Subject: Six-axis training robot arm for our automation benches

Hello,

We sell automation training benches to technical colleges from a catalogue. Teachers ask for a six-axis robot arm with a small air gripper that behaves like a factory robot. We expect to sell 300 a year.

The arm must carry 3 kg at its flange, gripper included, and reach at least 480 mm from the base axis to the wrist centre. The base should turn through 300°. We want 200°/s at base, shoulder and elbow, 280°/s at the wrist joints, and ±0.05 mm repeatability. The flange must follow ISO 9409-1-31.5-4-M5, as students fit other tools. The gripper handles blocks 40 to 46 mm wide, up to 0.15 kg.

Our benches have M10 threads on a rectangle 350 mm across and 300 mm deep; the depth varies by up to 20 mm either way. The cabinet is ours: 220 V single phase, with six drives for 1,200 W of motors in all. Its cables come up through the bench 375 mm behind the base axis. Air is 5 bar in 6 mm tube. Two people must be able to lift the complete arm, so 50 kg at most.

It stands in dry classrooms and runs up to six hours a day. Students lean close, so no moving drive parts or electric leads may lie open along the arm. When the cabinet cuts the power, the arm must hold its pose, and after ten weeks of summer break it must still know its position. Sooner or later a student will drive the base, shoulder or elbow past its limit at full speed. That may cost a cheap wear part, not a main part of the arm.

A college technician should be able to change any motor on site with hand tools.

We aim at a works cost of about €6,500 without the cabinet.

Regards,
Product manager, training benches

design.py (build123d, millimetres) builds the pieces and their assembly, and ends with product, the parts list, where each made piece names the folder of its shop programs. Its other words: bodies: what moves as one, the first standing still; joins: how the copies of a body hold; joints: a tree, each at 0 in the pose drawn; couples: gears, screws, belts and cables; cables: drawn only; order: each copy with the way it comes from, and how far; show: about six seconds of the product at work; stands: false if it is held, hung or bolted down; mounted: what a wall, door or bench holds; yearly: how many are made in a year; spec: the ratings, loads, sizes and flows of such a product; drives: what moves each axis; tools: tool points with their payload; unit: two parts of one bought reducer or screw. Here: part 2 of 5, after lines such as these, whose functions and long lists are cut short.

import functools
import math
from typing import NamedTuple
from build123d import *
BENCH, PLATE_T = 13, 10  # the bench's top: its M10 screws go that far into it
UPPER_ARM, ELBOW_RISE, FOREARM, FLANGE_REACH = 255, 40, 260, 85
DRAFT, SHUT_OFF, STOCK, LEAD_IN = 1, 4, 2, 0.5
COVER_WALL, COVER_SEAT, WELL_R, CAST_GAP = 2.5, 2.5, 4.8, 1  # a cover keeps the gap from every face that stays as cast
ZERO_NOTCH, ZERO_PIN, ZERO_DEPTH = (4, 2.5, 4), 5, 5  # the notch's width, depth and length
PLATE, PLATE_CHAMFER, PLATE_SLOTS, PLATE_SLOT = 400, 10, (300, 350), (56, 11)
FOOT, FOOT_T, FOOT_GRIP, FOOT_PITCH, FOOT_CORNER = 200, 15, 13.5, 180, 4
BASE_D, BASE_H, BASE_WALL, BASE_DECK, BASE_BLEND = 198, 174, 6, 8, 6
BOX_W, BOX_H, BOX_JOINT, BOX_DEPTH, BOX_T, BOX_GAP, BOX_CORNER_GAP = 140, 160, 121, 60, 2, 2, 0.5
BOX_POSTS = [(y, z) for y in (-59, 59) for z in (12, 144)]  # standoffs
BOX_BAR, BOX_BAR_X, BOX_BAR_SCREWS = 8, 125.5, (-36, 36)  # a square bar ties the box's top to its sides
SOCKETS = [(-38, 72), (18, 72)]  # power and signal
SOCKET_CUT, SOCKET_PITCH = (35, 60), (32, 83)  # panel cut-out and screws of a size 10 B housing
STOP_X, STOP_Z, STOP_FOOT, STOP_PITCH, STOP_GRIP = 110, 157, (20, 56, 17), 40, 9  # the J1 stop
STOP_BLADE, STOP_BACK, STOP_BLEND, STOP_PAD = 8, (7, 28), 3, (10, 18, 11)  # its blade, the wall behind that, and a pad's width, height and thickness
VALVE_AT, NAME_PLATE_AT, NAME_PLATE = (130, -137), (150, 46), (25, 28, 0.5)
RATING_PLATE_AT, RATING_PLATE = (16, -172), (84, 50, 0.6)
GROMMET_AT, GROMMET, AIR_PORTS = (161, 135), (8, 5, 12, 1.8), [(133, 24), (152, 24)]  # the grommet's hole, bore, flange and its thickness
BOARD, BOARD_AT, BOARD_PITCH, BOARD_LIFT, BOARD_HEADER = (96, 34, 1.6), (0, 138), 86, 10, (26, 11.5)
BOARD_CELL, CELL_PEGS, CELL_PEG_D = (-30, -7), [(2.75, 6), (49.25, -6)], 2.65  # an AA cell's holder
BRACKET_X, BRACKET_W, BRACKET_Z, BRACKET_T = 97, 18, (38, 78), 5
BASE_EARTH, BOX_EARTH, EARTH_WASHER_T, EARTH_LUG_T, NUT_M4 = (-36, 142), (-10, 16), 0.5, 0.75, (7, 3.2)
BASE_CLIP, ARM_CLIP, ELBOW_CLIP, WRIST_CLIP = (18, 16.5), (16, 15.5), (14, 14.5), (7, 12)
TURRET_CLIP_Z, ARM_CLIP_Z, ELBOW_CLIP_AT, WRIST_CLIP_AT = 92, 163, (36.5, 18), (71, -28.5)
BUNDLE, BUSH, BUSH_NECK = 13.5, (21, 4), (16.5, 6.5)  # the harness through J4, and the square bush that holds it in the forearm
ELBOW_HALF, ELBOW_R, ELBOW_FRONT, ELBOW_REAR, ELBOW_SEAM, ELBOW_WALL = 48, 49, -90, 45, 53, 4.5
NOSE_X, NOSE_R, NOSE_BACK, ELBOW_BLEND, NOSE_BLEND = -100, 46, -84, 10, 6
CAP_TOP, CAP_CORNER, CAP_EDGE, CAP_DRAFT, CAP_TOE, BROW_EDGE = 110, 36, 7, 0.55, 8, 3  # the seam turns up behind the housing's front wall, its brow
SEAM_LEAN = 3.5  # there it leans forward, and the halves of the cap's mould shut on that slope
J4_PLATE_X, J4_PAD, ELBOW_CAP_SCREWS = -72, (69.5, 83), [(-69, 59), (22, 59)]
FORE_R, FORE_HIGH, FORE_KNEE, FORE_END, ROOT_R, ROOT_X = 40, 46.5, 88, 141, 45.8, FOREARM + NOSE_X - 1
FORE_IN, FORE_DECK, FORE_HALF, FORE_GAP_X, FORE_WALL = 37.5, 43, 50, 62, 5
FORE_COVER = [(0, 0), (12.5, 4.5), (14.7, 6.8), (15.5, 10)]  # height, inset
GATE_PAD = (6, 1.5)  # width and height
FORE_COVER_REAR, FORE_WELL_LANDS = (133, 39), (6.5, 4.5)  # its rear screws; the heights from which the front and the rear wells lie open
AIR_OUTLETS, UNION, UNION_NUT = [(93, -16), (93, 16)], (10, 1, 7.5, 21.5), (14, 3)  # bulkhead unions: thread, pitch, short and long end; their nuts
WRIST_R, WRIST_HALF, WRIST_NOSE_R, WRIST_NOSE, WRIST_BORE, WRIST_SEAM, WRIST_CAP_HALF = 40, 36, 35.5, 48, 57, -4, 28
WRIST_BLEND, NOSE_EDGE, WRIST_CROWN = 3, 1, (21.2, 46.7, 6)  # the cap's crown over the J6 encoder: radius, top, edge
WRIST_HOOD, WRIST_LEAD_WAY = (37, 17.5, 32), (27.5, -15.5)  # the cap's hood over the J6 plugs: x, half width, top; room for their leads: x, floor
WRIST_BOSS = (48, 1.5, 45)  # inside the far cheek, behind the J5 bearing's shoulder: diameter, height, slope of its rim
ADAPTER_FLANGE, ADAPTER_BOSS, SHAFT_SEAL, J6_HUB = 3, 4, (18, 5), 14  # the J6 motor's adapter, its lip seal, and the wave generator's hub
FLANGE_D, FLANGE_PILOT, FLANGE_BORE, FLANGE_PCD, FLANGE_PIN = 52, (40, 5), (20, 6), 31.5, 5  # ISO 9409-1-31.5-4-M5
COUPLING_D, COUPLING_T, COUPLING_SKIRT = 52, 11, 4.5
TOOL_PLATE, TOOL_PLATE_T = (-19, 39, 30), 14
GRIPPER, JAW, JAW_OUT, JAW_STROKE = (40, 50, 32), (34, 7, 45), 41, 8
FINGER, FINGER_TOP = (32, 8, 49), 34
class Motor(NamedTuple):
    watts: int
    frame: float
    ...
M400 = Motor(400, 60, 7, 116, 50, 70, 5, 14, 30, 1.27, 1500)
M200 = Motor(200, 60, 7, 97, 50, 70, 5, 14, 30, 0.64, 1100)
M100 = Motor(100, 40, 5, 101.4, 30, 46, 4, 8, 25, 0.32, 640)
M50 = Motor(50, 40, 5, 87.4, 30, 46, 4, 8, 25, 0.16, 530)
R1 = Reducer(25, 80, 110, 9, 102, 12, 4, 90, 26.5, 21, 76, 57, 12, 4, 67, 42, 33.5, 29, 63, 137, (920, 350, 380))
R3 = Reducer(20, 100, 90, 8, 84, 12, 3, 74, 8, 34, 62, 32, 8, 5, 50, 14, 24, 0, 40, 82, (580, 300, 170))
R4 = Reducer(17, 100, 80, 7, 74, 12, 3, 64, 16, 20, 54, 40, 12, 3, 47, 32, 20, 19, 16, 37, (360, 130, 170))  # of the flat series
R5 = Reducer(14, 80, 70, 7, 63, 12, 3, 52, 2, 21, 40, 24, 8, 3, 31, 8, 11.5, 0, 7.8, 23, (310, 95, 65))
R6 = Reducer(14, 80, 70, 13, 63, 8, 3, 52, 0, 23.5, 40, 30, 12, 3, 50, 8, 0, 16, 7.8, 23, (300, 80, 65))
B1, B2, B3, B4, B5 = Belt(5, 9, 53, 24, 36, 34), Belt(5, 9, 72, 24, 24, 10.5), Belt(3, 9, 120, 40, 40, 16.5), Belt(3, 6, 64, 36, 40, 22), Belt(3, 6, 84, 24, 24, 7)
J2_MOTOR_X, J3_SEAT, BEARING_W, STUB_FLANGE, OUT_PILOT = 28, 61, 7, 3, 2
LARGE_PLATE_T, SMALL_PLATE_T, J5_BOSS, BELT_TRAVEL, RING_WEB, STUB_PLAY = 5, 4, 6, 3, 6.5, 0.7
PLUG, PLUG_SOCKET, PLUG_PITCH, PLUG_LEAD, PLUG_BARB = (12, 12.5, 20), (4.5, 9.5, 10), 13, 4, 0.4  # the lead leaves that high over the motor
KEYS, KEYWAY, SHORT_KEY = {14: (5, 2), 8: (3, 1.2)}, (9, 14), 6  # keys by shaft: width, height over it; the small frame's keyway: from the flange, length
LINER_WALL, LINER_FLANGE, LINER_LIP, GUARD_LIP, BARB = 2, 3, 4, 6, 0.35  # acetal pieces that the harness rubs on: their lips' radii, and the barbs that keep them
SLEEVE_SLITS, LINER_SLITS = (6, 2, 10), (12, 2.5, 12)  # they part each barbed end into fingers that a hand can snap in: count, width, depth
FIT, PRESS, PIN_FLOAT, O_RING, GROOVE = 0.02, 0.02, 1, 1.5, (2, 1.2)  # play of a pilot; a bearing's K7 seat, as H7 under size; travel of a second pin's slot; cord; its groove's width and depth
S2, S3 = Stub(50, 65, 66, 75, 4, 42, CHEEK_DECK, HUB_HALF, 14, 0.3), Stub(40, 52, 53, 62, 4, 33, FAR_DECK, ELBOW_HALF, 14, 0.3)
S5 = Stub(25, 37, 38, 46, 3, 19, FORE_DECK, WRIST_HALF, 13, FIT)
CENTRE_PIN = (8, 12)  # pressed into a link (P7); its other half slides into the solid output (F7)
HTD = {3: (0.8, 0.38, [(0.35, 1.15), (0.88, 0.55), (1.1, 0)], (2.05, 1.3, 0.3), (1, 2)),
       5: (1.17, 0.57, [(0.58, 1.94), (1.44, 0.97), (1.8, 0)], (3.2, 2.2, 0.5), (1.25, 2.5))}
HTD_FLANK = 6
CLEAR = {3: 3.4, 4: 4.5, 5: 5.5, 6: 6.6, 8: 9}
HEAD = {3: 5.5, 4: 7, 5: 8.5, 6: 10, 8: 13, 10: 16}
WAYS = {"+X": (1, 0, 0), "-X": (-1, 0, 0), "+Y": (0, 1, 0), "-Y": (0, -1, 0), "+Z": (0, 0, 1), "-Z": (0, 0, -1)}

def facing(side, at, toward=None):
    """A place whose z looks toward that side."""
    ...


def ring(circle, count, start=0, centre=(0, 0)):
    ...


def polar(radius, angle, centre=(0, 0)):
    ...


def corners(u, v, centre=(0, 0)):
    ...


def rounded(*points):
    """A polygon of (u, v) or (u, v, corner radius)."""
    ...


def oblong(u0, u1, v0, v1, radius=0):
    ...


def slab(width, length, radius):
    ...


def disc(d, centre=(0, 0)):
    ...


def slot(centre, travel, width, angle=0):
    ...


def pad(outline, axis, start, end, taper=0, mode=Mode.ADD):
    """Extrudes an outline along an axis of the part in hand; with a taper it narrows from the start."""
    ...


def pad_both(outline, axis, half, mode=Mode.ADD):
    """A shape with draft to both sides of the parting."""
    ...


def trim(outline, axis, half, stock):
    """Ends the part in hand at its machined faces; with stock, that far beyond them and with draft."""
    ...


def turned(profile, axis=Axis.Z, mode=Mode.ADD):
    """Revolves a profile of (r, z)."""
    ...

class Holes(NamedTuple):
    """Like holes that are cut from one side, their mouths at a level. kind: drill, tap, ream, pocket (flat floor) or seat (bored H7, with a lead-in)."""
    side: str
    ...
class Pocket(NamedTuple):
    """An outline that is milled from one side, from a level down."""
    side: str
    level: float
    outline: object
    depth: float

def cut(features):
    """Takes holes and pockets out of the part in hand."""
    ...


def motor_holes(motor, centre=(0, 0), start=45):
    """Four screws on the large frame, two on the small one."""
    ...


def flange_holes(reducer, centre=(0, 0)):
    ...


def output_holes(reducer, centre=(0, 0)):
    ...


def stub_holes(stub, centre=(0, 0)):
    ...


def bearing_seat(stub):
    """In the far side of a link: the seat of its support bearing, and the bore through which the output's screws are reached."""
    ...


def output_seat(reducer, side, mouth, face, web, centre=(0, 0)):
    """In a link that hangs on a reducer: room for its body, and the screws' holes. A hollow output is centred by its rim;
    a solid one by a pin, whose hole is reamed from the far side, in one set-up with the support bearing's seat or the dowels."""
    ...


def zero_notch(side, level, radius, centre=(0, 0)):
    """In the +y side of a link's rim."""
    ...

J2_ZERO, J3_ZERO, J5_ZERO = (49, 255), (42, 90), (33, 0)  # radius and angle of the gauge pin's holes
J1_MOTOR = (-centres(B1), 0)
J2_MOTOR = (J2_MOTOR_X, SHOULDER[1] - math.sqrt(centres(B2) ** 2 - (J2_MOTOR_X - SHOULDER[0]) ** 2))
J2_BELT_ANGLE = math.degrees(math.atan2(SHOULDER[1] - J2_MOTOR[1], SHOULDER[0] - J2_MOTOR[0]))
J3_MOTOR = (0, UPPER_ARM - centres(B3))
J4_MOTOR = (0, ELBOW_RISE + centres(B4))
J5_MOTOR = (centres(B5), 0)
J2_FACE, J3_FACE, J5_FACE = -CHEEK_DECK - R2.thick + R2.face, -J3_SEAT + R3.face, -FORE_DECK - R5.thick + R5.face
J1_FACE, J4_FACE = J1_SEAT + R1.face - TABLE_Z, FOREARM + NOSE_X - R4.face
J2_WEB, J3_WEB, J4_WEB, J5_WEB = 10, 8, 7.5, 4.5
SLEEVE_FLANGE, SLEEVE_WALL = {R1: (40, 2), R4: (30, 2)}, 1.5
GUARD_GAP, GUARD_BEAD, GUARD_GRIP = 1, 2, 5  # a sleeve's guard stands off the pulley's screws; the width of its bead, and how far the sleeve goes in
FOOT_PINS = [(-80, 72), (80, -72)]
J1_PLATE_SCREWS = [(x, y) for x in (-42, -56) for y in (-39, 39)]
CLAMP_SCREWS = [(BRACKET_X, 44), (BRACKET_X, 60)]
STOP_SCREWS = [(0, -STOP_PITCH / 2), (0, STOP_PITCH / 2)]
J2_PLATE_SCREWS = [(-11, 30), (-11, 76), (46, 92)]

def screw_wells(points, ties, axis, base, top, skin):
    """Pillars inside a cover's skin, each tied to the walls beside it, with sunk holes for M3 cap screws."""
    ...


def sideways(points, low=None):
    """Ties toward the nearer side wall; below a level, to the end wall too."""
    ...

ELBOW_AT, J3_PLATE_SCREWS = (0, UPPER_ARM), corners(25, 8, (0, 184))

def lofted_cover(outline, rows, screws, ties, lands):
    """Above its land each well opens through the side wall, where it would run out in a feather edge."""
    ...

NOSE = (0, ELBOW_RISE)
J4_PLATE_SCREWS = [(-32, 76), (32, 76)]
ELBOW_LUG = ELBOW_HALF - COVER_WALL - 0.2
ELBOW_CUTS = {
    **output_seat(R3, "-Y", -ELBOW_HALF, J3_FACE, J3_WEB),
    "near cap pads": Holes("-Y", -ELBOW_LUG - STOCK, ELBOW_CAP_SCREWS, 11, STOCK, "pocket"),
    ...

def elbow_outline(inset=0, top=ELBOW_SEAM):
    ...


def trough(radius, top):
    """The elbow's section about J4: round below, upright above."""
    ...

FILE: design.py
def elbow_body(stock=0):
    with BuildPart() as body:
        pad_both(elbow_outline(top=ELBOW_SEAM + 3 * ELBOW_BLEND), "Y", ELBOW_HALF + 2 * ELBOW_BLEND)
        pad(trough(ELBOW_HALF, ELBOW_SEAM + 3 * ELBOW_BLEND), "X", ELBOW_FRONT + BROW_EDGE, -20)
        fillet(body.edges(Select.NEW).filter_by(lambda e: e.center().X < 2 - ELBOW_R and e.center().Z < ELBOW_SEAM + 2 * ELBOW_BLEND), ELBOW_BLEND)
        pad(oblong(2 * NOSE_X, 2 * ELBOW_R, -2 * ELBOW_R, ELBOW_SEAM), "Y", -ELBOW_HALF, ELBOW_HALF, mode=Mode.INTERSECT)
        section = rounded((NOSE_X - stock, 0), (NOSE_X - stock, NOSE_R), (NOSE_X + 2, NOSE_R), (ELBOW_FRONT, ELBOW_HALF - 0.2), (NOSE_BACK, ELBOW_HALF - 0.2),
                          (NOSE_BACK, 0))
        revolve((Pos(0, 0, ELBOW_RISE) * section).faces(), Axis((0, 0, ELBOW_RISE), (1, 0, 0)))
    return body.part


def elbow_room(stock=0, reach=5):
    inner = ELBOW_HALF - ELBOW_WALL
    with BuildPart() as room:
        pad_both(elbow_outline(ELBOW_WALL, ELBOW_SEAM + reach), "Y", inner)
        pad(trough(inner, ELBOW_SEAM + reach), "X", NOSE_BACK, -20)
        pad(disc(R3.body + 12), "Y", -ELBOW_HALF, J3_FACE + J3_WEB, mode=Mode.SUBTRACT)
        pad(oblong(-ELBOW_R, ELBOW_R, -ELBOW_R, 14), "Y", -ELBOW_HALF, J3_FACE + J3_WEB, mode=Mode.SUBTRACT)
        pad(disc(2 * ELBOW_R), "Y", ELBOW_HALF, ELBOW_HALF - S3.boss, mode=Mode.SUBTRACT)
        pad(oblong(-7, ELBOW_HALF, ELBOW_CLIP_AT[1] - 7, ELBOW_CLIP_AT[1] + 7, 3), "X", ELBOW_CLIP_AT[0], ELBOW_R, mode=Mode.SUBTRACT)
        if stock:
            pad(disc(42), "Y", J3_FACE + J3_WEB, J3_FACE + J3_WEB + stock, mode=Mode.SUBTRACT)
    return room.part


def behind_seam(gap=0):
    """From the side, what lies above and behind the housing's edge, or a gap further in."""
    lean, top = math.radians(SEAM_LEAN), CAP_TOP + 1
    front = [(NOSE_BACK + gap / math.cos(lean) + (CAP_TOP - CAP_EDGE - z) * math.tan(lean), z) for z in (top, ELBOW_SEAM + gap)]
    return rounded(front[0], (*front[1], CAP_TOE + CAST_GAP - gap), (1, ELBOW_SEAM + gap), (1, top))


def elbow_brow():
    """The front wall, flush with the cap."""
    with BuildPart() as brow:
        pad(rounded((-ELBOW_HALF, ELBOW_RISE), (ELBOW_HALF, ELBOW_RISE), (ELBOW_HALF, CAP_TOP, CAP_EDGE), (-ELBOW_HALF, CAP_TOP, CAP_EDGE)), "X", ELBOW_FRONT, NOSE_BACK)
        fillet(brow.edges().group_by(Axis.X)[0].filter_by(lambda e: e.center().Z > ELBOW_SEAM), BROW_EDGE)
        pad(disc(R4.flange + 4, NOSE), "X", ELBOW_FRONT, NOSE_BACK, mode=Mode.SUBTRACT)
        corner = oblong(NOSE_BACK - 1, NOSE_BACK + 2 * CAP_TOE, ELBOW_SEAM - 1, CAP_TOP - CAP_EDGE) - behind_seam()
        for side in (-1, 1):
            pad(corner, "Y", side * (ELBOW_HALF - ELBOW_WALL), side * ELBOW_HALF)
    return brow.part


def elbow_lugs(stock=0):
    """They stand under the cap, and carry it and the J4 motor."""
    with BuildPart() as lugs:
        for side in (-1, 1):
            x, z = ELBOW_CAP_SCREWS[0]
            for top, end in ((z + 6, x + 7), (J4_PAD[1], J4_PLATE_X)):
                lug = oblong(side * 26, side * (ELBOW_LUG - 0.8), ELBOW_SEAM - 6, top, 3) - disc(R4.body + 5, NOSE)
                pad(lug, "X", NOSE_BACK, end)
            if stock:
                pad(lug & oblong(-ELBOW_HALF, ELBOW_HALF, J4_PAD[0], CAP_TOP), "X", J4_PLATE_X, J4_PLATE_X + stock)
            x, z = ELBOW_CAP_SCREWS[1]
            pad(oblong(x - 6, x + 6, ELBOW_SEAM - 8, z + 6, 3), "Y", side * (ELBOW_LUG - 7.5), side * (ELBOW_LUG - 0.8))
            pad(Sketch() + [disc(8, at) for at in ELBOW_CAP_SCREWS], "Y", side * (ELBOW_LUG - 2), side * (ELBOW_LUG + stock))
    return lugs.part


def elbow_casting(stock=0):
    with BuildPart() as casting:
        add(elbow_body(stock))
        add(elbow_room(stock), mode=Mode.SUBTRACT)
        add(elbow_brow())
        fillet(casting.edges().sort_by_distance((ELBOW_FRONT, 0, ELBOW_RISE + ELBOW_HALF))[0], NOSE_BLEND)
        add(elbow_lugs(stock))
    return casting.part


def make_elbow_housing():
    with BuildPart() as elbow:
        add(elbow_casting())
        cut(ELBOW_CUTS)
    return elbow.part


def elbow_cap_skin(wall=0):
    foot, half = ELBOW_SEAM + CAST_GAP, ELBOW_HALF - wall
    lean = (CAP_TOP - wall - foot) * math.tan(math.radians(CAP_DRAFT))
    with BuildPart() as skin:
        pad(rounded((ELBOW_FRONT, foot), (ELBOW_REAR - wall, foot), (ELBOW_REAR - wall - lean, CAP_TOP - wall, CAP_CORNER - wall), (NOSE_BACK, CAP_TOP - wall)),
            "Y", -half, half)
        pad(oblong(2 * ELBOW_FRONT, 2 * ELBOW_REAR, -half, half), "Z", foot, CAP_TOP + 1, CAP_DRAFT, Mode.INTERSECT)
        fillet(skin.edges().filter_by(lambda e: e.center().Z > foot + 1 and abs(e.center().Y) > 1 and e.center().X > NOSE_BACK), CAP_EDGE - wall)
    return skin.part


CAP_CUTS = {side: Holes(side, ELBOW_HALF * sum(WAYS[side]), ELBOW_CAP_SCREWS, CLEAR[3], COVER_WALL + 0.3) for side in ("-Y", "+Y")}


def before_cap():
    """From the side, what lies ahead of the cap's open front."""
    return oblong(NOSE_X, 0, ELBOW_SEAM + CAST_GAP, CAP_TOP + 1) - behind_seam(CAST_GAP)


def moulded_elbow_cap():
    with BuildPart() as cap:
        add(elbow_cap_skin())
        add(elbow_cap_skin(COVER_WALL), mode=Mode.SUBTRACT)
        pad(before_cap(), "Y", -ELBOW_R, ELBOW_R, mode=Mode.SUBTRACT)
    return cap.part


def make_elbow_cap():
    with BuildPart() as cap:
        add(moulded_elbow_cap())
        cut(CAP_CUTS)
    return cap.part


# ---------------------------------------------------------------- forearm
def fore_outline(inset=0, end=FORE_END, corner=3):
    radius, high = FORE_R - inset, FORE_HIGH - inset
    angle = math.degrees(math.atan2(high, FORE_KNEE) + math.acos(radius / math.hypot(high, FORE_KNEE)))
    with BuildSketch() as outline:
        with BuildLine():
            nose = ThreePointArc(polar(radius, angle), (-radius, 0), polar(radius, -angle))
            Polyline(nose @ 1, (FORE_KNEE, -high), (end, -high), (end, high), (FORE_KNEE, high), nose @ 0)
        make_face()
        fillet(outline.vertices().group_by(Axis.X)[-1], corner)
    return outline.sketch


def fore_pocket(d, inset=0):
    front, side, end = 24 - inset, 34.5 - inset, 126 - inset
    return disc(d - 2 * inset) + rounded((0, -front), (60, -side, 20), (end, -side, 6), (end, side, 6), (60, side, 20), (0, front))


J5_PLATE_SCREWS = corners(10, 27, J5_MOTOR)
FORE_POCKETS = {-1: R5.flange + 1, 1: S5.circle + 9}
# A cover's front screws lie on the J5 reducer's bolt circle: on the near side they pass through its flange
FORE_COVER_FRONT = [polar(R5.circle / 2, angle) for angle in (105, 255)]
FORE_COVER_SCREWS = FORE_COVER_FRONT + [(FORE_COVER_REAR[0], side * FORE_COVER_REAR[1]) for side in (-1, 1)]
ACCESS_D, ACCESS_COVER, ACCESS_SCREWS = 50, (56, 56, 1.5), corners(22, 22)  # the J4 output's screws are reached through the fork
FOREARM_CUTS = {
    "belt pocket": Pocket("-Y", -FORE_HALF, fore_pocket(FORE_POCKETS[-1]), FORE_HALF - FORE_DECK),
    "reducer seat": Holes("-Y", -FORE_DECK, [(0, 0)], R5.body, FORE_DECK - FORE_IN + 1, "seat"),
    "reducer screws": Holes("-Y", -FORE_DECK, flange_holes(R5), R5.screw, FORE_DECK - FORE_IN + 1.5, "tap"),
    "motor plate screws": Holes("-Y", -FORE_DECK, J5_PLATE_SCREWS, 3, FORE_DECK - FORE_IN + 1.5, "tap"),
    "near cover screws": Holes("-Y", -FORE_HALF, FORE_COVER_SCREWS[2:], 3, 7, "tap"),
    "cable pocket": Pocket("+Y", FORE_HALF, fore_pocket(FORE_POCKETS[1]), FORE_HALF - FORE_DECK),
    "stub seat": Holes("+Y", FORE_DECK, [(0, 0)], S5.pilot, FORE_DECK - FORE_IN + 1, "seat"),
    "stub screws": Holes("+Y", FORE_DECK, stub_holes(S5), S5.screw, FORE_DECK - FORE_IN + 1.5, "tap"),
    "zero hole": Holes("+Y", FORE_DECK, [polar(*J5_ZERO)], ZERO_PIN, FORE_DECK - FORE_IN + 1, "ream"),
    "clip of the J6 leads": Holes("+Y", FORE_DECK, [WRIST_CLIP_AT], 5, FORE_DECK - FORE_IN + 2, "tap"),
    "far cover screws": Holes("+Y", FORE_HALF, FORE_COVER_SCREWS, 3, 7, "tap"),
    "access cover screws": Holes("-X", FORE_GAP_X, ACCESS_SCREWS, 3, FORE_WALL + 1.5, "tap"),
    "seat of the output screws": Holes("-X", J4_FACE - J4_WEB - STOCK, [(0, 0)], ACCESS_D - 3, STOCK, "pocket"),
    "room for the flange": Holes("+X", ROOT_X, [(0, 0)], R4.flange + 2, R4.thick + 3.5, "pocket"),
    **output_seat(R4, "+X", ROOT_X, J4_FACE, J4_WEB),
    "sleeve flange": Holes("+X", J4_FACE, [(0, 0)], *SLEEVE_FLANGE[R4], "pocket"),
    "seat of the bush": Pocket("+X", J4_FACE - SLEEVE_FLANGE[R4][1], slab(BUSH[0], BUSH[0], 4.5), BUSH[1]),
    "cable bore": Holes("+X", J4_FACE, [(0, 0)], BUSH_NECK[0] + 0.5, J4_WEB + 1, "pocket"),
    **zero_notch("+X", ROOT_X, ROOT_R),
    "air outlet seats": Holes("+Z", FORE_HIGH + 1, AIR_OUTLETS, 18, 2.5, "pocket"),
    "air outlets": Holes("+Z", FORE_HIGH - 1.5, AIR_OUTLETS, UNION[0], FORE_WALL + 3, "tap", UNION[1]),
}


def forearm_body(stock=0):
    with BuildPart() as body:
        pad(fore_outline(end=FORE_END + 0.8), "Y", -FORE_HALF - 5, FORE_HALF + 5)
        pad_both(oblong(-FOREARM, FORE_END + 0.4, -FOREARM, FOREARM), "Z", FORE_HIGH + 1, Mode.INTERSECT)
        pad(disc(2 * ROOT_R), "X", FORE_END - 4, ROOT_X + 5)
        trim(oblong(-FOREARM, ROOT_X, -FORE_HALF, FORE_HALF), "Z", FORE_HIGH + 1, stock)
    return body.part


def forearm_room(stock=0, reach=5):
    inner = FORE_HIGH - FORE_WALL
    with BuildPart() as room:
        pad(oblong(-FORE_R - reach - 10, FORE_GAP_X, -FORE_IN, FORE_IN, 6), "Z", -FORE_HIGH - reach, FORE_HIGH + reach)
        pad(rounded((FORE_GAP_X + FORE_WALL, 2 - inner, 4), (J4_FACE - J4_WEB, -inner, 4), (J4_FACE - J4_WEB, inner, 4), (FORE_GAP_X + FORE_WALL, inner - 2, 4)),
            "Y", -FORE_IN, FORE_IN)
        pad(oblong(J5_MOTOR[0] - 22, J5_MOTOR[0] + 35, -22, 22, 4), "Y", -FORE_DECK - STOCK, FORE_DECK + STOCK)
        pad(disc(ACCESS_D), "X", FORE_GAP_X - 1, FORE_GAP_X + FORE_WALL + 1)
        if stock:
            pad(disc(ACCESS_D - 4), "X", J4_FACE - J4_WEB - stock, J4_FACE - J4_WEB, mode=Mode.SUBTRACT)
    return room.part


def make_forearm():
    with BuildPart() as forearm:
        add(forearm_body())
        add(forearm_room(), mode=Mode.SUBTRACT)
        cut(FOREARM_CUTS)
    return forearm.part


def fore_cover_outline(inset):
    return fore_outline(1.5 + inset, FORE_END - 1 - inset * 0.8, 2)


def gate_pad():
    """A flat on the cover's rear wall, on which its gate is cut off flush."""
    wide, high = GATE_PAD
    with BuildPart() as flat:
        pad(oblong(FORE_END - 1 - high, FORE_END - 1, -wide / 2, wide / 2), "Y", 0, -high, DRAFT)
    return flat.part


def make_forearm_cover():
    ties = [(15 * (x > 0), math.copysign(15, z)) for x, z in FORE_COVER_SCREWS]
    with BuildPart() as cover:
        add(lofted_cover(fore_cover_outline, FORE_COVER, FORE_COVER_SCREWS, ties, [FORE_WELL_LANDS[x > 0] for x, _ in FORE_COVER_SCREWS]))
        add(gate_pad())
    return cover.part


# ---------------------------------------------------------------- wrist
WRIST_CAP_SCREWS = [(-33.5, 19.5), (33.5, -19.5)]
WRIST_CUTS = {
    **output_seat(R5, "-Y", -WRIST_HALF, J5_FACE, J5_WEB),
    **bearing_seat(S5),
    "zero hole": Holes("+Y", WRIST_HALF, [polar(*J5_ZERO)], ZERO_PIN, ZERO_DEPTH, "ream"),
    "seat of the output screws": Holes("+Y", J5_FACE + J5_WEB + STOCK, [(0, 0)], 32, STOCK, "pocket"),
    "adapter seat": Holes("-Z", -WRIST_NOSE, [(0, 0)], WRIST_BORE - 1, ADAPTER_BOSS + 3, "seat"),
    "reducer screws": Holes("-Z", -WRIST_NOSE, flange_holes(R6), R6.screw, 10, "tap"),
    **zero_notch("-Z", -WRIST_NOSE, WRIST_NOSE_R),
    "cap screws": Holes("+Z", WRIST_SEAM, WRIST_CAP_SCREWS, 3, 7, "tap"),
}


def wrist_body(stock=0):
    with BuildPart() as body:
        pad(disc(2 * WRIST_R), "Y", -WRIST_HALF - 5, WRIST_HALF + 5)
        pad(disc(2 * WRIST_NOSE_R), "Z", -WRIST_NOSE - 5, -8)
        fillet(body.edges(Select.NEW), WRIST_BLEND)
        trim(oblong(-WRIST_HALF, WRIST_HALF, -WRIST_NOSE, 2 * WRIST_R), "X", WRIST_R + 1, stock)
    return body.part


def wrist_room(stock=0, reach=5):
    with BuildPart() as room:
        pad(disc(WRIST_BORE), "Z", -WRIST_NOSE + ADAPTER_BOSS + 2, 0)
        pad(oblong(0, WRIST_LEAD_WAY[0], -12, WRIST_CAP_HALF, 6), "Z", WRIST_LEAD_WAY[1], 0)
        pad(oblong(-WRIST_R - reach, WRIST_R + reach, WRIST_SEAM, WRIST_R + reach), "Y", -WRIST_CAP_HALF, WRIST_CAP_HALF)
        pad(oblong(-WRIST_R * 2, WRIST_R * 2, -WRIST_CAP_HALF, WRIST_CAP_HALF), "Z", -WRIST_NOSE, WRIST_R + reach, mode=Mode.INTERSECT)
        pad(disc(WRIST_BORE - 1 - 2 * STOCK), "Z", -WRIST_NOSE - reach, -WRIST_NOSE + ADAPTER_BOSS + 3)
        pad(disc(R5.body + 9), "Y", -WRIST_HALF, J5_FACE + J5_WEB, mode=Mode.SUBTRACT)
        pad(disc(WRIST_BOSS[0]), "Y", WRIST_CAP_HALF, WRIST_CAP_HALF - WRIST_BOSS[1], WRIST_BOSS[2], Mode.SUBTRACT)
        if stock:
            pad(disc(30), "Y", J5_FACE + J5_WEB, J5_FACE + J5_WEB + stock, mode=Mode.SUBTRACT)
    return room.part


def make_wrist_body():
    with BuildPart() as wrist:
        add(wrist_body())
        chamfer(wrist.edges().group_by(Axis.Z)[0], NOSE_EDGE)
        add(wrist_room(), mode=Mode.SUBTRACT)
        cut(WRIST_CUTS)
    return wrist.part


def wrist_cap_skin(wall=0):
    """Round about J5, with drafted legs and ends; inside, where the mould's halves meet at the open ends, the legs lean more."""
    radius, half, lean = WRIST_R - wall, WRIST_CAP_HALF - CAST_GAP, SHUT_OFF if wall else DRAFT
    leg = radius / math.cos(math.radians(lean)) - WRIST_SEAM * math.tan(math.radians(lean))
    with BuildPart() as skin:
        with BuildSketch(Plane.XZ):
            with BuildLine():
                crown = CenterArc((0, 0), radius, lean, 180 - 2 * lean)
                Polyline(crown @ 1, (-leg, WRIST_SEAM), (leg, WRIST_SEAM), crown @ 0)
            make_face()
        extrude(amount=half, both=True)
        pad(oblong(-2 * WRIST_R, 2 * WRIST_R, -half, half), "Z", WRIST_SEAM, WRIST_R + 1, CAP_DRAFT, Mode.INTERSECT)
    return skin.part


def wrist_crown(wall=0):
    """Round over the encoder, with a hood behind it over the plugs."""
    (radius, top, edge), (rear, half, high) = ((size - wall for size in sizes) for sizes in (WRIST_CROWN, WRIST_HOOD))
    with BuildPart() as crown:
        pad(oblong(0, rear, -half, half, edge), "Z", 0, high, 2 * DRAFT)
        fillet(crown.edges().group_by(Axis.Z)[-1], edge - 2)
        turned([(0, 0), (radius + top * math.tan(math.radians(2 * DRAFT)), 0), (radius, top, edge), (0, top)])
    return crown.part


def make_wrist_cap():
    with BuildPart() as cap:
        skin = add(wrist_cap_skin())
        add(wrist_crown())
        add([wrist_cap_skin(COVER_WALL), wrist_crown(COVER_WALL)], mode=Mode.SUBTRACT)
        screw_wells(WRIST_CAP_SCREWS, sideways(WRIST_CAP_SCREWS), "Z", WRIST_SEAM, WRIST_R, skin)
    return cap.part


# ---------------------------------------------------------------- small pieces of the drives
class MotorPlate(NamedTuple):
    """Drawn in the coordinates of the wall that it lies on; its slots run along the belt."""
    motor: Motor
    centre: tuple
    outline: object
    screws: list
    screw: int
    angle: float
    start: float = 45
    boss: float = 0  # under the motor, which sets it back from the belt

    def thick(self):
        return LARGE_PLATE_T if self.motor.frame > 40 else SMALL_PLATE_T

    def cuts(self):
        return {"motor screws": Holes("+Z", self.thick(), motor_holes(self.motor, self.centre, self.start), self.motor.screw, self.thick() + self.boss + 2, "tap")}

    def seat(self):
        return Pos(*self.centre) * slab(self.motor.frame, self.motor.frame, 3)

    def pilot(self):
        return self.motor.pilot + 0.3

    def slots(self):
        return [slot(at, BELT_TRAVEL, CLEAR[self.screw], self.angle) for at in self.screws]

    def blank(self):
        return self.outline - disc(self.pilot(), self.centre) - self.slots()


J1_PLATE = MotorPlate(M400, J1_MOTOR, rounded((-87, -30.5, 5), (-65.5, -30.5, 2), (-65.5, -46, 3), (-26, -46, 5), (-26, 46, 5), (-65.5, 46, 3), (-65.5, 30.5, 2),
                                              (-87, 30.5, 5)), J1_PLATE_SCREWS, 5, 0)
J2_PLATE = MotorPlate(M400, J2_MOTOR, rounded((-18, 20, 5), (58.5, 20, 6), (58.5, 100, 9), (36, 100, 8), (20, 85, 8), (-18, 85, 5)), J2_PLATE_SCREWS, 4, J2_BELT_ANGLE)
J3_PLATE = MotorPlate(M200, J3_MOTOR, rounded((-31, J3_MOTOR[1] - 31, 8), (31, J3_MOTOR[1] - 31, 8), (31, 200, 5), (-31, 200, 5)), J3_PLATE_SCREWS, 4, 90)
J4_PLATE = MotorPlate(M100, J4_MOTOR, rounded((-24, 57.5, 3), (24, 57.5, 3), (24, 67.5, 2), (39, 67.5, 3), (39, 84, 5), (21, 101, 5), (-21, 101, 5), (-39, 84, 5),
                                              (-39, 67.5, 3), (-24, 67.5, 2)), J4_PLATE_SCREWS, 4, 90, -45)
J5_PLATE = MotorPlate(M50, J5_MOTOR, oblong(J5_MOTOR[0] - 24, J5_MOTOR[0] + 24, -32, 32, 6), J5_PLATE_SCREWS, 3, 0, boss=J5_BOSS)


def motor_plate(plate):
    with BuildPart() as piece:
        pad(plate.blank(), "Z", 0, plate.thick())
        if plate.boss:
            pad(plate.seat() & plate.blank(), "Z", -plate.boss, 0)
        cut(plate.cuts())
    return piece.part


def make_j1_motor_plate():
    return motor_plate(J1_PLATE)


def make_j2_motor_plate():
    return motor_plate(J2_PLATE)


def make_j3_motor_plate():
    return motor_plate(J3_PLATE)


def make_j4_motor_plate():
    return motor_plate(J4_PLATE)


def make_j5_motor_plate():
    return motor_plate(J5_PLATE)


def tip_radius(belt, teeth):
    return teeth * belt.pitch / math.tau - HTD[belt.pitch][1]


def toothed(belt, teeth):
    """A pulley's section, with a groove on its x axis: a round bottom, flanks that open, and rounded tips."""
    (width, depth, tip), rim = HTD[belt.pitch][3], tip_radius(belt, teeth)
    foot = polar(width / 2, 90 + HTD_FLANK)
    mouth = polar(width, HTD_FLANK, foot)
    with BuildSketch() as gap:
        with BuildLine():
            bottom = CenterArc((0, 0), width / 2, 90 + HTD_FLANK, 180 - 2 * HTD_FLANK)
            Polyline(bottom @ 1, (mouth[0], -mouth[1]), mouth, foot)
        make_face()
    with BuildSketch() as section:
        Circle(rim)
        with PolarLocations(rim - depth + width / 2, teeth):
            add(gap.sketch, mode=Mode.SUBTRACT)
        fillet(section.vertices().filter_by(lambda v: math.hypot(v.X, v.Y) > rim - 0.01), tip)
    return section.sketch


def input_holes(reducer):
    return ring((reducer.shaft + reducer.bore) / 2, 6)


def ring_profile(reducer, belt):
    """The pulley on a hollow input shaft; z = 0 on the shaft's end."""
    rim, top, seat, bore = tip_radius(belt, belt.driven), belt.width + 3 - RING_WEB, reducer.shaft / 2, reducer.bore / 2
    return [(bore, -RING_WEB), (rim, -RING_WEB), (rim, top), (seat + 0.3, top), (seat, top - 0.3), (seat, 0), (bore, 0)]


def ring_cuts(reducer):
    return {"screws": Holes("-Z", -RING_WEB, input_holes(reducer), CLEAR[3], RING_WEB + 0.5)}

def ring_pulley(reducer, belt):
    with BuildPart() as pulley:
        turned(ring_profile(reducer, belt))
        pad(toothed(belt, belt.driven), "Z", -RING_WEB, belt.width, mode=Mode.INTERSECT)
        cut(ring_cuts(reducer))
    return pulley.part


def make_j1_ring_pulley():
    return ring_pulley(R1, B1)


def make_j4_ring_pulley():
    return ring_pulley(R4, B4)


def sleeve_sizes(reducer):
    """Its inner and outer radius, and z of its guard's face."""
    outer = reducer.bore / 2 - 0.5
    return outer - SLEEVE_WALL, outer, -reducer.face - reducer.end - RING_WEB - 3 - GUARD_GAP


def sleeve_profile(reducer):
    """It lines the spinning input shaft, and has a groove for its guard; z = 0 on the output's face."""
    (flange, thick), (inner, outer, face) = SLEEVE_FLANGE[reducer], sleeve_sizes(reducer)
    end, front, rear = face - GUARD_GRIP, face - GUARD_BEAD - 0.1, face + 0.1
    return [(inner, end), (outer - 0.6, end), (outer, end + 1.5), (outer, front), (outer - BARB, front), (outer - BARB, rear), (outer, rear), (outer, 0),
            (flange / 2 - 0.1, 0), (flange / 2 - 0.1, thick), (inner + 1, thick), (inner, thick - 1)]


def guard_profile(reducer):
    """It snaps on to the sleeve, hides the heads of the pulley's screws, and lets the harness out through a bell mouth."""
    (inner, outer, face), rim = sleeve_sizes(reducer), (math.hypot(*input_holes(reducer)[0]) + HEAD[3] / 2) + 0.25
    bead, floor = outer - BARB + 0.03, face - GUARD_GRIP - 0.1
    mouth = floor - GUARD_LIP - 0.5
    return [(bead + LEAD_IN, face), (rim, face), (rim, mouth, 1.5), (inner, mouth, GUARD_LIP), (inner, floor), (outer + 0.05, floor), (outer + 0.05, face - GUARD_BEAD),
            (bead, face - GUARD_BEAD), (bead, face - LEAD_IN)]


def revolved(profile, cuts=None):
    with BuildPart() as piece:
        turned(profile)
        cut(cuts or {})
    return piece.part


def slit_end(profile, slits):
    """A turned piece with slits across its lower end."""
    count, width, depth = slits
    with BuildPart() as piece:
        turned(profile)
        with BuildSketch(Plane.XY.offset(min(z for _, z, *_ in profile))):
            with PolarLocations(0, count):
                Rectangle(max(r for r, *_ in profile), width, align=(Align.MIN, Align.CENTER))
        extrude(amount=depth, mode=Mode.SUBTRACT)
    return piece.part


def make_j1_sleeve():
    return slit_end(sleeve_profile(R1), SLEEVE_SLITS)


def make_j4_sleeve():
    return slit_end(sleeve_profile(R4), SLEEVE_SLITS)


def make_j1_guard():
    return revolved(guard_profile(R1))


def make_j4_guard():
    return revolved(guard_profile(R4))


def stub_profile(stub, stock=0):
    """z = 0 on the deck. The ground journal floats in its bearing; a shoulder before the inner ring keeps the bearing in its seat."""
    bore, journal, pilot, flange = stub.bore / 2, (stub.journal - FIT) / 2 + stock, (stub.pilot - stub.play) / 2, (stub.circle + HEAD[stub.screw] + 1) / 2
    collar, shoulder, end = stub.journal / 2 + 1.5, stub.link + STUB_PLAY - stub.deck, stub.link - BEARING_W - stub.deck
    step = shoulder + 1
    mouths = [(bore, STUB_FLANGE, 2.5), (bore, end, 1.5)] if stub == S5 else [(bore + 1, STUB_FLANGE), (bore, STUB_FLANGE - 1), (bore, end)]  # J5 has no liner
    return [(journal - LEAD_IN - stock, end), (journal, end + LEAD_IN + stock), (journal, shoulder), (collar, shoulder), (collar, step), (pilot - LEAD_IN, step),
            (pilot, step + LEAD_IN), (pilot, 0), (flange, 0), (flange, STUB_FLANGE), *mouths]


def liner_profile(stub):
    """It snaps into the stub, and keeps the harness off the steel; the harness bends over its round lip."""
    bore, end, top = stub.bore / 2, stub.link - BEARING_W - stub.deck - 0.2, STUB_FLANGE + LINER_FLANGE
    inner, outer, rim = bore - LINER_WALL, bore - 0.1, bore + LINER_LIP
    return [(inner, end - 2.5, 1), (bore - 0.6, end - 2.5), (bore + BARB, end - 0.5), (bore + BARB, end), (outer, end), (outer, STUB_FLANGE), (rim, STUB_FLANGE),
            (rim, top, 1.5), (inner, top, LINER_LIP)]


def stub_cuts(stub):
    return {"screws": Holes("+Z", STUB_FLANGE, stub_holes(stub), CLEAR[stub.screw], STUB_FLANGE + 0.3)}


def make_j2_stub():
    return revolved(stub_profile(S2), stub_cuts(S2))


def make_j3_stub():
    return revolved(stub_profile(S3), stub_cuts(S3))


def make_j5_stub():
    return revolved(stub_profile(S5), stub_cuts(S5))


def make_j2_liner():
    return slit_end(liner_profile(S2), LINER_SLITS)


def make_j3_liner():
    return slit_end(liner_profile(S3), LINER_SLITS)


ADAPTER_T, ADAPTER_SPIGOT = ADAPTER_BOSS + ADAPTER_FLANGE, (R6.out + 0.4 - FIT, 2)
SEAL_SEAT, SEAL_SHOULDER = (2.7, 8), 15  # the lip seal's seat, from and to, and the bore behind it
ADAPTER_PROFILE = [(M50.pilot / 2 + GROOVE[0], 0), ((WRIST_BORE - 1 - FIT) / 2 - LEAD_IN, 0), ((WRIST_BORE - 1 - FIT) / 2, LEAD_IN),
                   ((WRIST_BORE - 1 - FIT) / 2, ADAPTER_BOSS), (R6.flange / 2, ADAPTER_BOSS),
                   (R6.flange / 2, ADAPTER_T), (ADAPTER_SPIGOT[0] / 2, ADAPTER_T), (ADAPTER_SPIGOT[0] / 2, ADAPTER_T + ADAPTER_SPIGOT[1] - LEAD_IN),
                   (ADAPTER_SPIGOT[0] / 2 - LEAD_IN, ADAPTER_T + ADAPTER_SPIGOT[1]), (SEAL_SHOULDER / 2, ADAPTER_T + ADAPTER_SPIGOT[1]),
                   (SEAL_SHOULDER / 2, SEAL_SEAT[1]), (SHAFT_SEAL[0] / 2, SEAL_SEAT[1]), (SHAFT_SEAL[0] / 2, SEAL_SEAT[0] + 0.8),
                   (SHAFT_SEAL[0] / 2 + 0.3, SEAL_SEAT[0]), (M50.pilot / 2, SEAL_SEAT[0]),
                   (M50.pilot / 2, GROOVE[1] + 0.3), (M50.pilot / 2 + 0.3, GROOVE[1]), (M50.pilot / 2 + GROOVE[0], GROOVE[1])]
ADAPTER_CUTS = {"motor screws": Holes("-Z", 0, motor_holes(M50), M50.screw, ADAPTER_T + 1.5, "tap"),
                "reducer screws": Holes("+Z", ADAPTER_T, flange_holes(R6), CLEAR[R6.screw], ADAPTER_FLANGE + 0.3)}


def make_j6_adapter():
    return revolved(ADAPTER_PROFILE, ADAPTER_CUTS)


STOP_TOP = STOP_FOOT[2] + STOP_PAD[1]
STOP_CUTS = {"sunk heads": Holes("+Z", STOP_FOOT[2], STOP_SCREWS, 11, STOP_FOOT[2] - STOP_GRIP, "pocket"),
             "screws": Holes("+Z", STOP_GRIP, STOP_SCREWS, CLEAR[6], STOP_GRIP + 0.3)}


def stop_foot():
    return slab(*STOP_FOOT[:2], 5)


def stop_blade():
    """A T: the wall behind the blade takes its bending."""
    rear = STOP_FOOT[0] / 2
    half = [(-rear, STOP_BLADE / 2), (rear - STOP_BACK[0], STOP_BLADE / 2, STOP_BLEND), (rear - STOP_BACK[0], STOP_BACK[1] / 2), (rear, STOP_BACK[1] / 2)]
    return rounded(*[(x, -y, *blend) for x, y, *blend in half], *half[::-1])


def make_stop_post():
    """Its foot is let into the base, which takes the blow; the blade has a pad on each side, which the flank of the turntable's lug meets over its width."""
    with BuildPart() as post:
        pad(stop_foot(), "Z", 0, STOP_FOOT[2])
        pad(stop_blade(), "Z", STOP_FOOT[2], STOP_TOP)
        cut(STOP_CUTS)
    return post.part


# ---------------------------------------------------------------- tool flange and what hangs on it (z from the flange's face)
FLANGE_T, FLANGE_SEAL = FLANGE_REACH - WRIST_NOSE - ADAPTER_FLANGE - R6.face, 17  # an O-ring closes the hole in the J6 output
FLANGE_SCREWS = [polar(R6.out_circle / 2, middle + turn) for middle in (90, 180, 270) for turn in (-15, 15)]
FLANGE_TAPS, FLANGE_PIN_AT, FLANGE_SUNK = ring(FLANGE_PCD, 4, 45), [(FLANGE_PCD / 2, 0)], 3.5
FLANGE_PROFILE = [(0, FLANGE_BORE[1]), (FLANGE_BORE[0] / 2, FLANGE_BORE[1]), (FLANGE_BORE[0] / 2, LEAD_IN), (FLANGE_BORE[0] / 2 + LEAD_IN, 0),
                  ((FLANGE_PILOT[0] - FIT) / 2 - LEAD_IN, 0),
                  ((FLANGE_PILOT[0] - FIT) / 2, LEAD_IN), ((FLANGE_PILOT[0] - FIT) / 2, FLANGE_PILOT[1]), (FLANGE_D / 2, FLANGE_PILOT[1]),
                  (FLANGE_D / 2, FLANGE_T + OUT_PILOT),
                  (R6.out / 2 + LEAD_IN, FLANGE_T + OUT_PILOT), (R6.out / 2, FLANGE_T + OUT_PILOT - LEAD_IN), (R6.out / 2, FLANGE_T),
                  (FLANGE_SEAL / 2 + O_RING, FLANGE_T), (FLANGE_SEAL / 2 + O_RING, FLANGE_T - GROOVE[1]), (0, FLANGE_T - GROOVE[1])]
FLANGE_CUTS = {"sunk heads": Holes("-Z", 0, FLANGE_SCREWS, 6, FLANGE_SUNK, "pocket"),
               "screws": Holes("-Z", FLANGE_SUNK, FLANGE_SCREWS, CLEAR[3], FLANGE_T - FLANGE_SUNK + 0.3),
               "tool screws": Holes("-Z", 0, FLANGE_TAPS, 5, FLANGE_T + 1.6, "tap"),
               "tool pin": Holes("-Z", 0, FLANGE_PIN_AT, FLANGE_PIN, 7, "ream"),
               **zero_notch("+Z", FLANGE_T + OUT_PILOT, FLANGE_D / 2)}
SHANK_D, SHANK_L, SHANK_FLAT = 16, 10, 7  # the tool plate's shank: the set screw stands in a notch, so that it cannot drop
TOOL_PIN_AT = [(0, 20)]  # a dowel carries the J6 torque from the coupling to the tool plate
# The flange pin leaves with the coupling, whose recess has some play on the pilot, so that pilot and pin do not fight
COUPLING_PROFILE = [(SHANK_D / 2 + LEAD_IN, -COUPLING_T), (COUPLING_D / 2 - LEAD_IN, -COUPLING_T), (COUPLING_D / 2, LEAD_IN - COUPLING_T),
                    (COUPLING_D / 2, COUPLING_SKIRT),
                    (FLANGE_PILOT[0] / 2 + LEAD_IN, COUPLING_SKIRT), (FLANGE_PILOT[0] / 2 + FIT, COUPLING_SKIRT - LEAD_IN), (FLANGE_PILOT[0] / 2 + FIT, 0), (SHANK_D / 2, 0),
                    (SHANK_D / 2, LEAD_IN - COUPLING_T)]
COUPLING_CUTS = {"sunk heads": Holes("-Z", -COUPLING_T, FLANGE_TAPS, 9.5, 5.5, "pocket"),
                 "screws": Holes("-Z", 5.5 - COUPLING_T, FLANGE_TAPS, CLEAR[5], COUPLING_T - 5.2),
                 "flange pin": Holes("+Z", 0, FLANGE_PIN_AT, FLANGE_PIN - PRESS, 6, "ream"),
                 "slot of the tool plate's pin": Pocket("-Z", -COUPLING_T, slot(TOOL_PIN_AT[0], PIN_FLOAT, FLANGE_PIN + FIT, 90), 5.5),
                 "set screw": Holes("-Y", -COUPLING_D / 2, [(0, -COUPLING_T / 2)], 5, (COUPLING_D - SHANK_D) / 2 + 2, "tap")}
GRIPPER_TOP = -COUPLING_T - TOOL_PLATE_T
GRIPPER_SCREWS = corners(12, 17)
TOOL_PLATE_CUTS = {"sunk heads": Holes("+Z", -COUPLING_T, GRIPPER_SCREWS, 8, 4.5, "pocket"),
                   "screws": Holes("+Z", -COUPLING_T - 4.5, GRIPPER_SCREWS, CLEAR[4], TOOL_PLATE_T - 4.2),
                   "pin": Holes("+Z", -COUPLING_T, TOOL_PIN_AT, FLANGE_PIN, 5, "ream"),
                   "notch": Pocket("-Y", -SHANK_D / 2, slot((0, -COUPLING_T / 2), SHANK_D, 6), SHANK_D / 2 - SHANK_FLAT)}
JAW_TOP, JAW_RODS, JAW_SCREWS, ROD_D = GRIPPER_TOP - 4, [(-9.5, -36), (9.5, -48.5)], [(-9.5, -66), (9.5, -66)], 6
FINGER_IN = JAW_OUT - JAW[1] - FINGER[1]
FINGER_CUTS = {"screws": Holes("-Y", JAW[1] - JAW_OUT, JAW_SCREWS, 4, FINGER[1] + 1.5, "tap")}


def make_tool_flange():
    return revolved(FLANGE_PROFILE, FLANGE_CUTS)


def make_coupling():
    return revolved(COUPLING_PROFILE, COUPLING_CUTS)


def tool_plate_outline():
    return oblong(TOOL_PLATE[0], TOOL_PLATE[1], -TOOL_PLATE[2], TOOL_PLATE[2], 1)


def shank_outline():
    return disc(SHANK_D - 2 * FIT)


def make_tool_plate():
    with BuildPart() as plate:
        pad(tool_plate_outline(), "Z", GRIPPER_TOP, -COUPLING_T)
        pad(shank_outline(), "Z", -COUPLING_T, SHANK_L - COUPLING_T)
        cut(TOOL_PLATE_CUTS)
    return plate.part


def finger_outline():
    return oblong(-FINGER[0] / 2, FINGER[0] / 2, GRIPPER_TOP - FINGER_TOP - FINGER[2], GRIPPER_TOP - FINGER_TOP, 1)


def make_finger():
    with BuildPart() as finger:
        pad(finger_outline(), "Y", -FINGER_IN - FINGER[1], -FINGER_IN)
        cut(FINGER_CUTS)
    return finger.part


# ---------------------------------------------------------------- bench plate and rear box
VALVE_SCREWS = [(VALVE_AT[0] + x, VALVE_AT[1] - 9) for x in (-8, 8)]
BENCH_SCREWS = corners(PLATE_SLOTS[0] / 2, PLATE_SLOTS[1] / 2)
PLATE_CUTS = {"foot screws": Holes("+Z", PLATE_T, corners(FOOT_PITCH / 2, FOOT_PITCH / 2), 8, PLATE_T + 2.5, "tap"),
              "foot pins": Holes("+Z", PLATE_T, FOOT_PINS, 6, PLATE_T + 1, "ream"),
              "valve screws": Holes("+Z", PLATE_T, VALVE_SCREWS, 3, PLATE_T + 1, "tap")}
BOX_BACK = BOX_JOINT + BOX_DEPTH + BOX_T
BOARD_SCREWS = [(BOARD_AT[0] + side * BOARD_PITCH / 2, BOARD_AT[1]) for side in (-1, 1)]
SOCKET_SCREWS = [at for socket in SOCKETS for at in corners(SOCKET_PITCH[0] / 2, SOCKET_PITCH[1] / 2, socket)]
BOX_BAR_AT, BOX_INSIDE = (BOX_BAR_X, BOX_H - BOX_T - BOX_BAR / 2), BOX_W / 2 - BOX_T
BOX_BAR_CUTS = {"top": Holes("+Z", BOX_H - BOX_T, [(BOX_BAR_X, y) for y in BOX_BAR_SCREWS], 3, BOX_BAR + 1, "tap"),
                "near": Holes("-Y", -BOX_INSIDE, [BOX_BAR_AT], 3, 7.5, "tap"), "far": Holes("+Y", BOX_INSIDE, [BOX_BAR_AT], 3, 7.5, "tap")}


def plate_blank():
    with BuildSketch() as blank:
        Rectangle(PLATE, PLATE)
        chamfer(blank.vertices(), PLATE_CHAMFER)
        with Locations(BENCH_SCREWS):
            SlotOverall(*PLATE_SLOT, mode=Mode.SUBTRACT)
    return blank.sketch


def make_bench_plate():
    with BuildPart() as plate:
        pad(plate_blank(), "Z", 0, PLATE_T)
        cut(PLATE_CUTS)
    return plate.part


def channel(u0, u1, v0, v1, thick):
    """A bent section between u0 and u1, with its back at v1 and its legs' ends at v0; the inner radius is one thickness."""
    return rounded((u0, v0), (u1, v0), (u1, v1, 2 * thick), (u0, v1, 2 * thick)) - rounded((u0 + thick, v0 - 1), (u1 - thick, v0 - 1),
            (u1 - thick, v1 - thick, thick), (u0 + thick, v1 - thick, thick))


def box_panel_holes():
    holes = [disc(CLEAR[4], at) for at in (*BOX_POSTS, *SOCKET_SCREWS, BOX_EARTH)] + [disc(CLEAR[3], at) for at in BOARD_SCREWS]
    return Sketch() + holes + [oblong(y - SOCKET_CUT[0] / 2, y + SOCKET_CUT[0] / 2, z - SOCKET_CUT[1] / 2, z + SOCKET_CUT[1] / 2, 1) for y, z in SOCKETS]


def box_side_holes():
    return Sketch() + [disc(UNION[0] + 0.5, at) for at in AIR_PORTS] + disc(GROMMET[0], GROMMET_AT)


def box_top_holes():
    return Sketch() + [disc(CLEAR[3], at) for at in BOX_BAR_CUTS["top"].points]


def make_rear_box():
    """A tray; its sides reach past the top and bottom flanges' bends and close the corners."""
    bend, inner = 2 * BOX_T, BOX_W / 2 - BOX_T - BOX_CORNER_GAP
    with BuildPart() as box:
        pad(channel(-BOX_W / 2, BOX_W / 2, BOX_JOINT, BOX_BACK, BOX_T).rotate(Axis.Z, -90), "Z", BOX_GAP + bend, BOX_H - bend)
        pad(channel(-BOX_H, -BOX_GAP, BOX_JOINT, BOX_BACK, BOX_T).rotate(Axis.Z, -90), "Y", bend - BOX_W / 2, BOX_W / 2 - bend)
        for side in (-1, 1):
            pad(oblong(BOX_JOINT, BOX_BACK - bend - BOX_T, BOX_GAP, BOX_H), "Y", side * BOX_W / 2, side * (BOX_W / 2 - BOX_T))
        for low in (BOX_GAP, BOX_H - BOX_T):
            pad(oblong(BOX_JOINT, BOX_BACK - bend - BOX_T, -inner, inner), "Z", low, low + BOX_T)
        pad(box_panel_holes(), "X", BOX_BACK - BOX_T, BOX_BACK, mode=Mode.SUBTRACT)
        pad(box_side_holes(), "Y", -BOX_W / 2, BOX_T - BOX_W / 2, mode=Mode.SUBTRACT)
        pad(disc(CLEAR[3], BOX_BAR_AT), "Y", -BOX_W / 2, BOX_W / 2, mode=Mode.SUBTRACT)
        pad(box_top_holes(), "Z", BOX_H - BOX_T, BOX_H, mode=Mode.SUBTRACT)
    return box.part


def make_box_bar():
    with BuildPart() as bar:
        pad(Pos(*BOX_BAR_AT) * slab(BOX_BAR, BOX_BAR, 0), "Y", -BOX_INSIDE, BOX_INSIDE)
        cut(BOX_BAR_CUTS)
    return bar.part


BRACKET_Y = (BASE_WALL - BOX_W / 2, 10)
BRACKET_CUTS = {"wall screws": Holes("-Y", BRACKET_Y[0], CLAMP_SCREWS, 3, BRACKET_T + 1, "tap"),
                "clip screw": Holes("+Z", BRACKET_Z[1], [(BRACKET_X, -BASE_CLIP[1])], 5, BRACKET_T + 2, "tap")}


def make_harness_bracket():
    (y0, y1), (z0, z1), t = BRACKET_Y, BRACKET_Z, BRACKET_T
    with BuildPart() as bracket:
        pad(rounded((y0, z0), (y0 + t, z0), (y0 + t, z1 - t, t), (y1, z1 - t), (y1, z1), (y0, z1, 2 * t)), "X", BRACKET_X - BRACKET_W / 2, BRACKET_X + BRACKET_W / 2)
        cut(BRACKET_CUTS)
    return bracket.part


def tag_outline(size):
    return oblong(-size[0] / 2, size[0] / 2, -size[1] / 2, size[1] / 2, 1.5)


def tag(size):
    with BuildPart() as plate:
        pad(tag_outline(size), "Z", 0, size[2])
    return plate.part


def make_name_plate():
    return tag(NAME_PLATE)


def make_rating_plate():
    return tag(RATING_PLATE)


def access_cover_outline():
    return oblong(-ACCESS_COVER[0] / 2, ACCESS_COVER[0] / 2, -ACCESS_COVER[1] / 2, ACCESS_COVER[1] / 2, 6) - [disc(CLEAR[3], at) for at in ACCESS_SCREWS]


def make_access_cover():
    with BuildPart() as cover:
        pad(access_cover_outline(), "Z", 0, ACCESS_COVER[2])
    return cover.part


def make_battery_board():
    with BuildPart() as board:
        pad(oblong(-BOARD[0] / 2, BOARD[0] / 2, -BOARD[1] / 2, BOARD[1] / 2), "Z", 0, BOARD[2])
        with Locations((-BOARD_PITCH / 2, 0), (BOARD_PITCH / 2, 0)):
            Hole(1.6)
        with Locations(BOARD_CELL), Locations(CELL_PEGS):
            Hole(CELL_PEG_D / 2)
    return board.part


# ---------------------------------------------------------------- bought: servo motors (z = 0 on the flange, the shaft up, the plugs at +x)
def motor_section(motor, fluted=True):
    with BuildSketch() as section:
        Rectangle(motor.frame, motor.frame)
        Circle(motor.frame * 0.675, mode=Mode.INTERSECT)
        with PolarLocations(motor.circle / 2 + 5 * fluted, 4, 45):
            if fluted:
                SlotCenterToCenter(10, HEAD[motor.screw] + 1, mode=Mode.SUBTRACT)
            else:
                Circle(CLEAR[motor.screw] / 2, mode=Mode.SUBTRACT)
    return section.sketch


def motor_levels(motor):
    """z of the stator's end, the sockets and the brake's end."""
    return [-round(share * motor.length) for share in ((0.45, 0.58, 0.8) if motor.frame > 40 else (0.45, 0.73, 0.84))]


def key(shaft, play=0):
    width, height = KEYS[shaft]
    return oblong(0, shaft / 2 + height + play, -width / 2, width / 2)


@functools.cache
def make_stator(motor):
    with BuildPart() as stator:
        pad(disc(motor.pilot - FIT), "Z", 0, 2.5)
        pad(motor_section(motor, False), "Z", -motor.flange, 0)
        pad(motor_section(motor), "Z", motor_levels(motor)[0], -motor.flange)
        pad(disc(0.54 * motor.frame + 0.8), "Z", motor_levels(motor)[0], -motor.flange, mode=Mode.SUBTRACT)
        Hole(motor.shaft / 2 + 0.05)
    return stator.part


def socket_places(motor):
    """For power with brake, and for the encoder. z stands off the motor; the leads leave along x: toward the encoder on the large frame, toward the flange on the small one."""
    lead = "-Z" if motor.frame > 40 else "+Z"
    return [facing("+X", (motor.frame / 2, side * PLUG_PITCH / 2, motor_levels(motor)[1]), lead) for side in (-1, 1)]


def socket_body(socket):
    """Each kind has another corner cut off, and a barb at both ends."""
    (high, wide, long), side = PLUG_SOCKET, 2 * socket - 1
    with BuildPart() as body:
        pad(rounded((-long / 2, side * wide / 2), (-long / 2, -side * wide / 2), (long / 2, -side * wide / 2), (long / 2, side * (wide / 2 - 2)),
                    (long / 2 - 2, side * wide / 2)), "Z", 0, high)
        pad(rounded((-long / 2 - PLUG_BARB, 2), (long / 2 + PLUG_BARB, 2), (long / 2, 3.5), (-long / 2, 3.5)), "Y", -2, 2)
    return body.part


@functools.cache
def make_brake(motor):
    front, _, rear = motor_levels(motor)
    with BuildPart() as brake:
        pad(motor_section(motor) - disc(motor.shaft + 0.1), "Z", rear, front)
        add([place * socket_body(socket) for socket, place in enumerate(socket_places(motor))])
    return brake.part


PLUG_BACK = PLUG_SOCKET[2] / 2 + 1.5


@functools.cache
def make_plug(socket):
    high, wide, long = PLUG
    with BuildPart() as plug:
        pad(rounded((-PLUG_BACK, 0), (long - PLUG_BACK, 0), (long - PLUG_BACK, 2 * PLUG_LEAD), (PLUG_BACK, high), (-PLUG_BACK, high, 2)), "Y", -wide / 2, wide / 2)
        add(socket_body(socket), mode=Mode.SUBTRACT)
    return plug.part


@functools.cache
def make_encoder(motor):
    rear, radius = motor_levels(motor)[2], motor.frame / 2 - 2.5
    return revolved([(0, -motor.length), (radius, -motor.length, 3), (radius, rear), (motor.shaft / 2 + 0.5, rear), (motor.shaft / 2 + 0.5, rear - 7), (0, rear - 7)])


@functools.cache
def make_rotor(motor):
    front, _, rear = motor_levels(motor)
    shaft, magnets = motor.shaft / 2, 0.27 * motor.frame
    with BuildPart() as rotor:
        turned([(0, rear - 6), (shaft, rear - 6), (shaft, front + 0.3), (magnets, front + 0.3), (magnets, -motor.flange - 0.3), (shaft, -motor.flange - 0.3),
                (shaft, motor.stub - LEAD_IN),
                (shaft - LEAD_IN, motor.stub), (1.5, motor.stub), (1.5, motor.stub - 8), (0, motor.stub - 8)])
        if motor.frame > 40:
            pad(key(motor.shaft) - disc(4), "Z", motor.stub * 0.3, motor.stub - 1)
        else:
            add(KEY_SEAT * make_key(KEYWAY[1]), mode=Mode.SUBTRACT)
    return rotor.part


KEY_SEAT = facing("+X", (M50.shaft / 2 + KEYS[M50.shaft][1] - KEYS[M50.shaft][0], 0, KEYWAY[0]), "+Z")


@functools.cache
def make_key(length):
    """DIN 6885 A, for the small frame; it runs along x from the origin."""
    width = KEYS[M50.shaft][0]
    with BuildPart() as parallel_key:
        pad(slot((length / 2, 0), length - width, width), "Z", 0, width)
    return parallel_key.part


# ---------------------------------------------------------------- bought: strain wave reducers, bearings, belts and pulleys
def reducer_levels(reducer):
    """z of the flexspline's mouth and of its bottom."""
    return (5 - reducer.back if reducer.back else ADAPTER_SPIGOT[1] + 1), reducer.face - 2 * reducer.out_screw - 2


def groove(bore, face, way):
    return [(bore / 2, face), (bore / 2, face + way * GROOVE[1]), (bore / 2 + GROOVE[0], face + way * GROOVE[1]), (bore / 2 + GROOVE[0], face)]


@functools.cache
def make_reducer_housing(reducer):
    body, cavity, nose, back = (reducer.body - FIT) / 2, reducer.out / 2 + 0.2, reducer.face - OUT_PILOT - 1, -reducer.back
    closed = [(cavity, back + 4), (reducer.shaft / 2 + 0.05, back + 4), (reducer.shaft / 2 + 0.05, back), (body - LEAD_IN, back), (body, back + LEAD_IN), (body, 0)]
    rear = closed if reducer.back else [(cavity, 0), *groove(reducer.seal, 0, 1)]
    return revolved([*rear, (reducer.flange / 2, 0), (reducer.flange / 2, reducer.thick), (body, reducer.thick), (body, nose - LEAD_IN), (body - LEAD_IN, nose),
                     (cavity, nose)],
                    {"screws": Holes("+Z", reducer.thick, flange_holes(reducer), CLEAR[reducer.screw], reducer.thick)})


@functools.cache
def make_flexspline(reducer):
    """The cup with the output, which runs on the unit's crossed rollers."""
    (mouth, bottom), rim, face = reducer_levels(reducer), (reducer.out - FIT) / 2, reducer.face
    seal = groove(reducer.seal, face, -1) if reducer.back else []
    centre = {} if reducer.bore else {"centre bore": Holes("+Z", face, [(0, 0)], CENTRE_PIN[0] + FIT, CENTRE_PIN[1] / 2 + LEAD_IN, "pocket")}
    return revolved([(reducer.bore / 2, face), *seal, (rim - 0.3, face), (rim, face - 0.3), (rim, mouth), (rim - 1, mouth), (rim - 1, bottom),
                     (reducer.bore / 2, bottom)],
                    {"screws": Holes("+Z", face, output_holes(reducer), reducer.out_screw, 2 * reducer.out_screw, "pocket"), **centre})
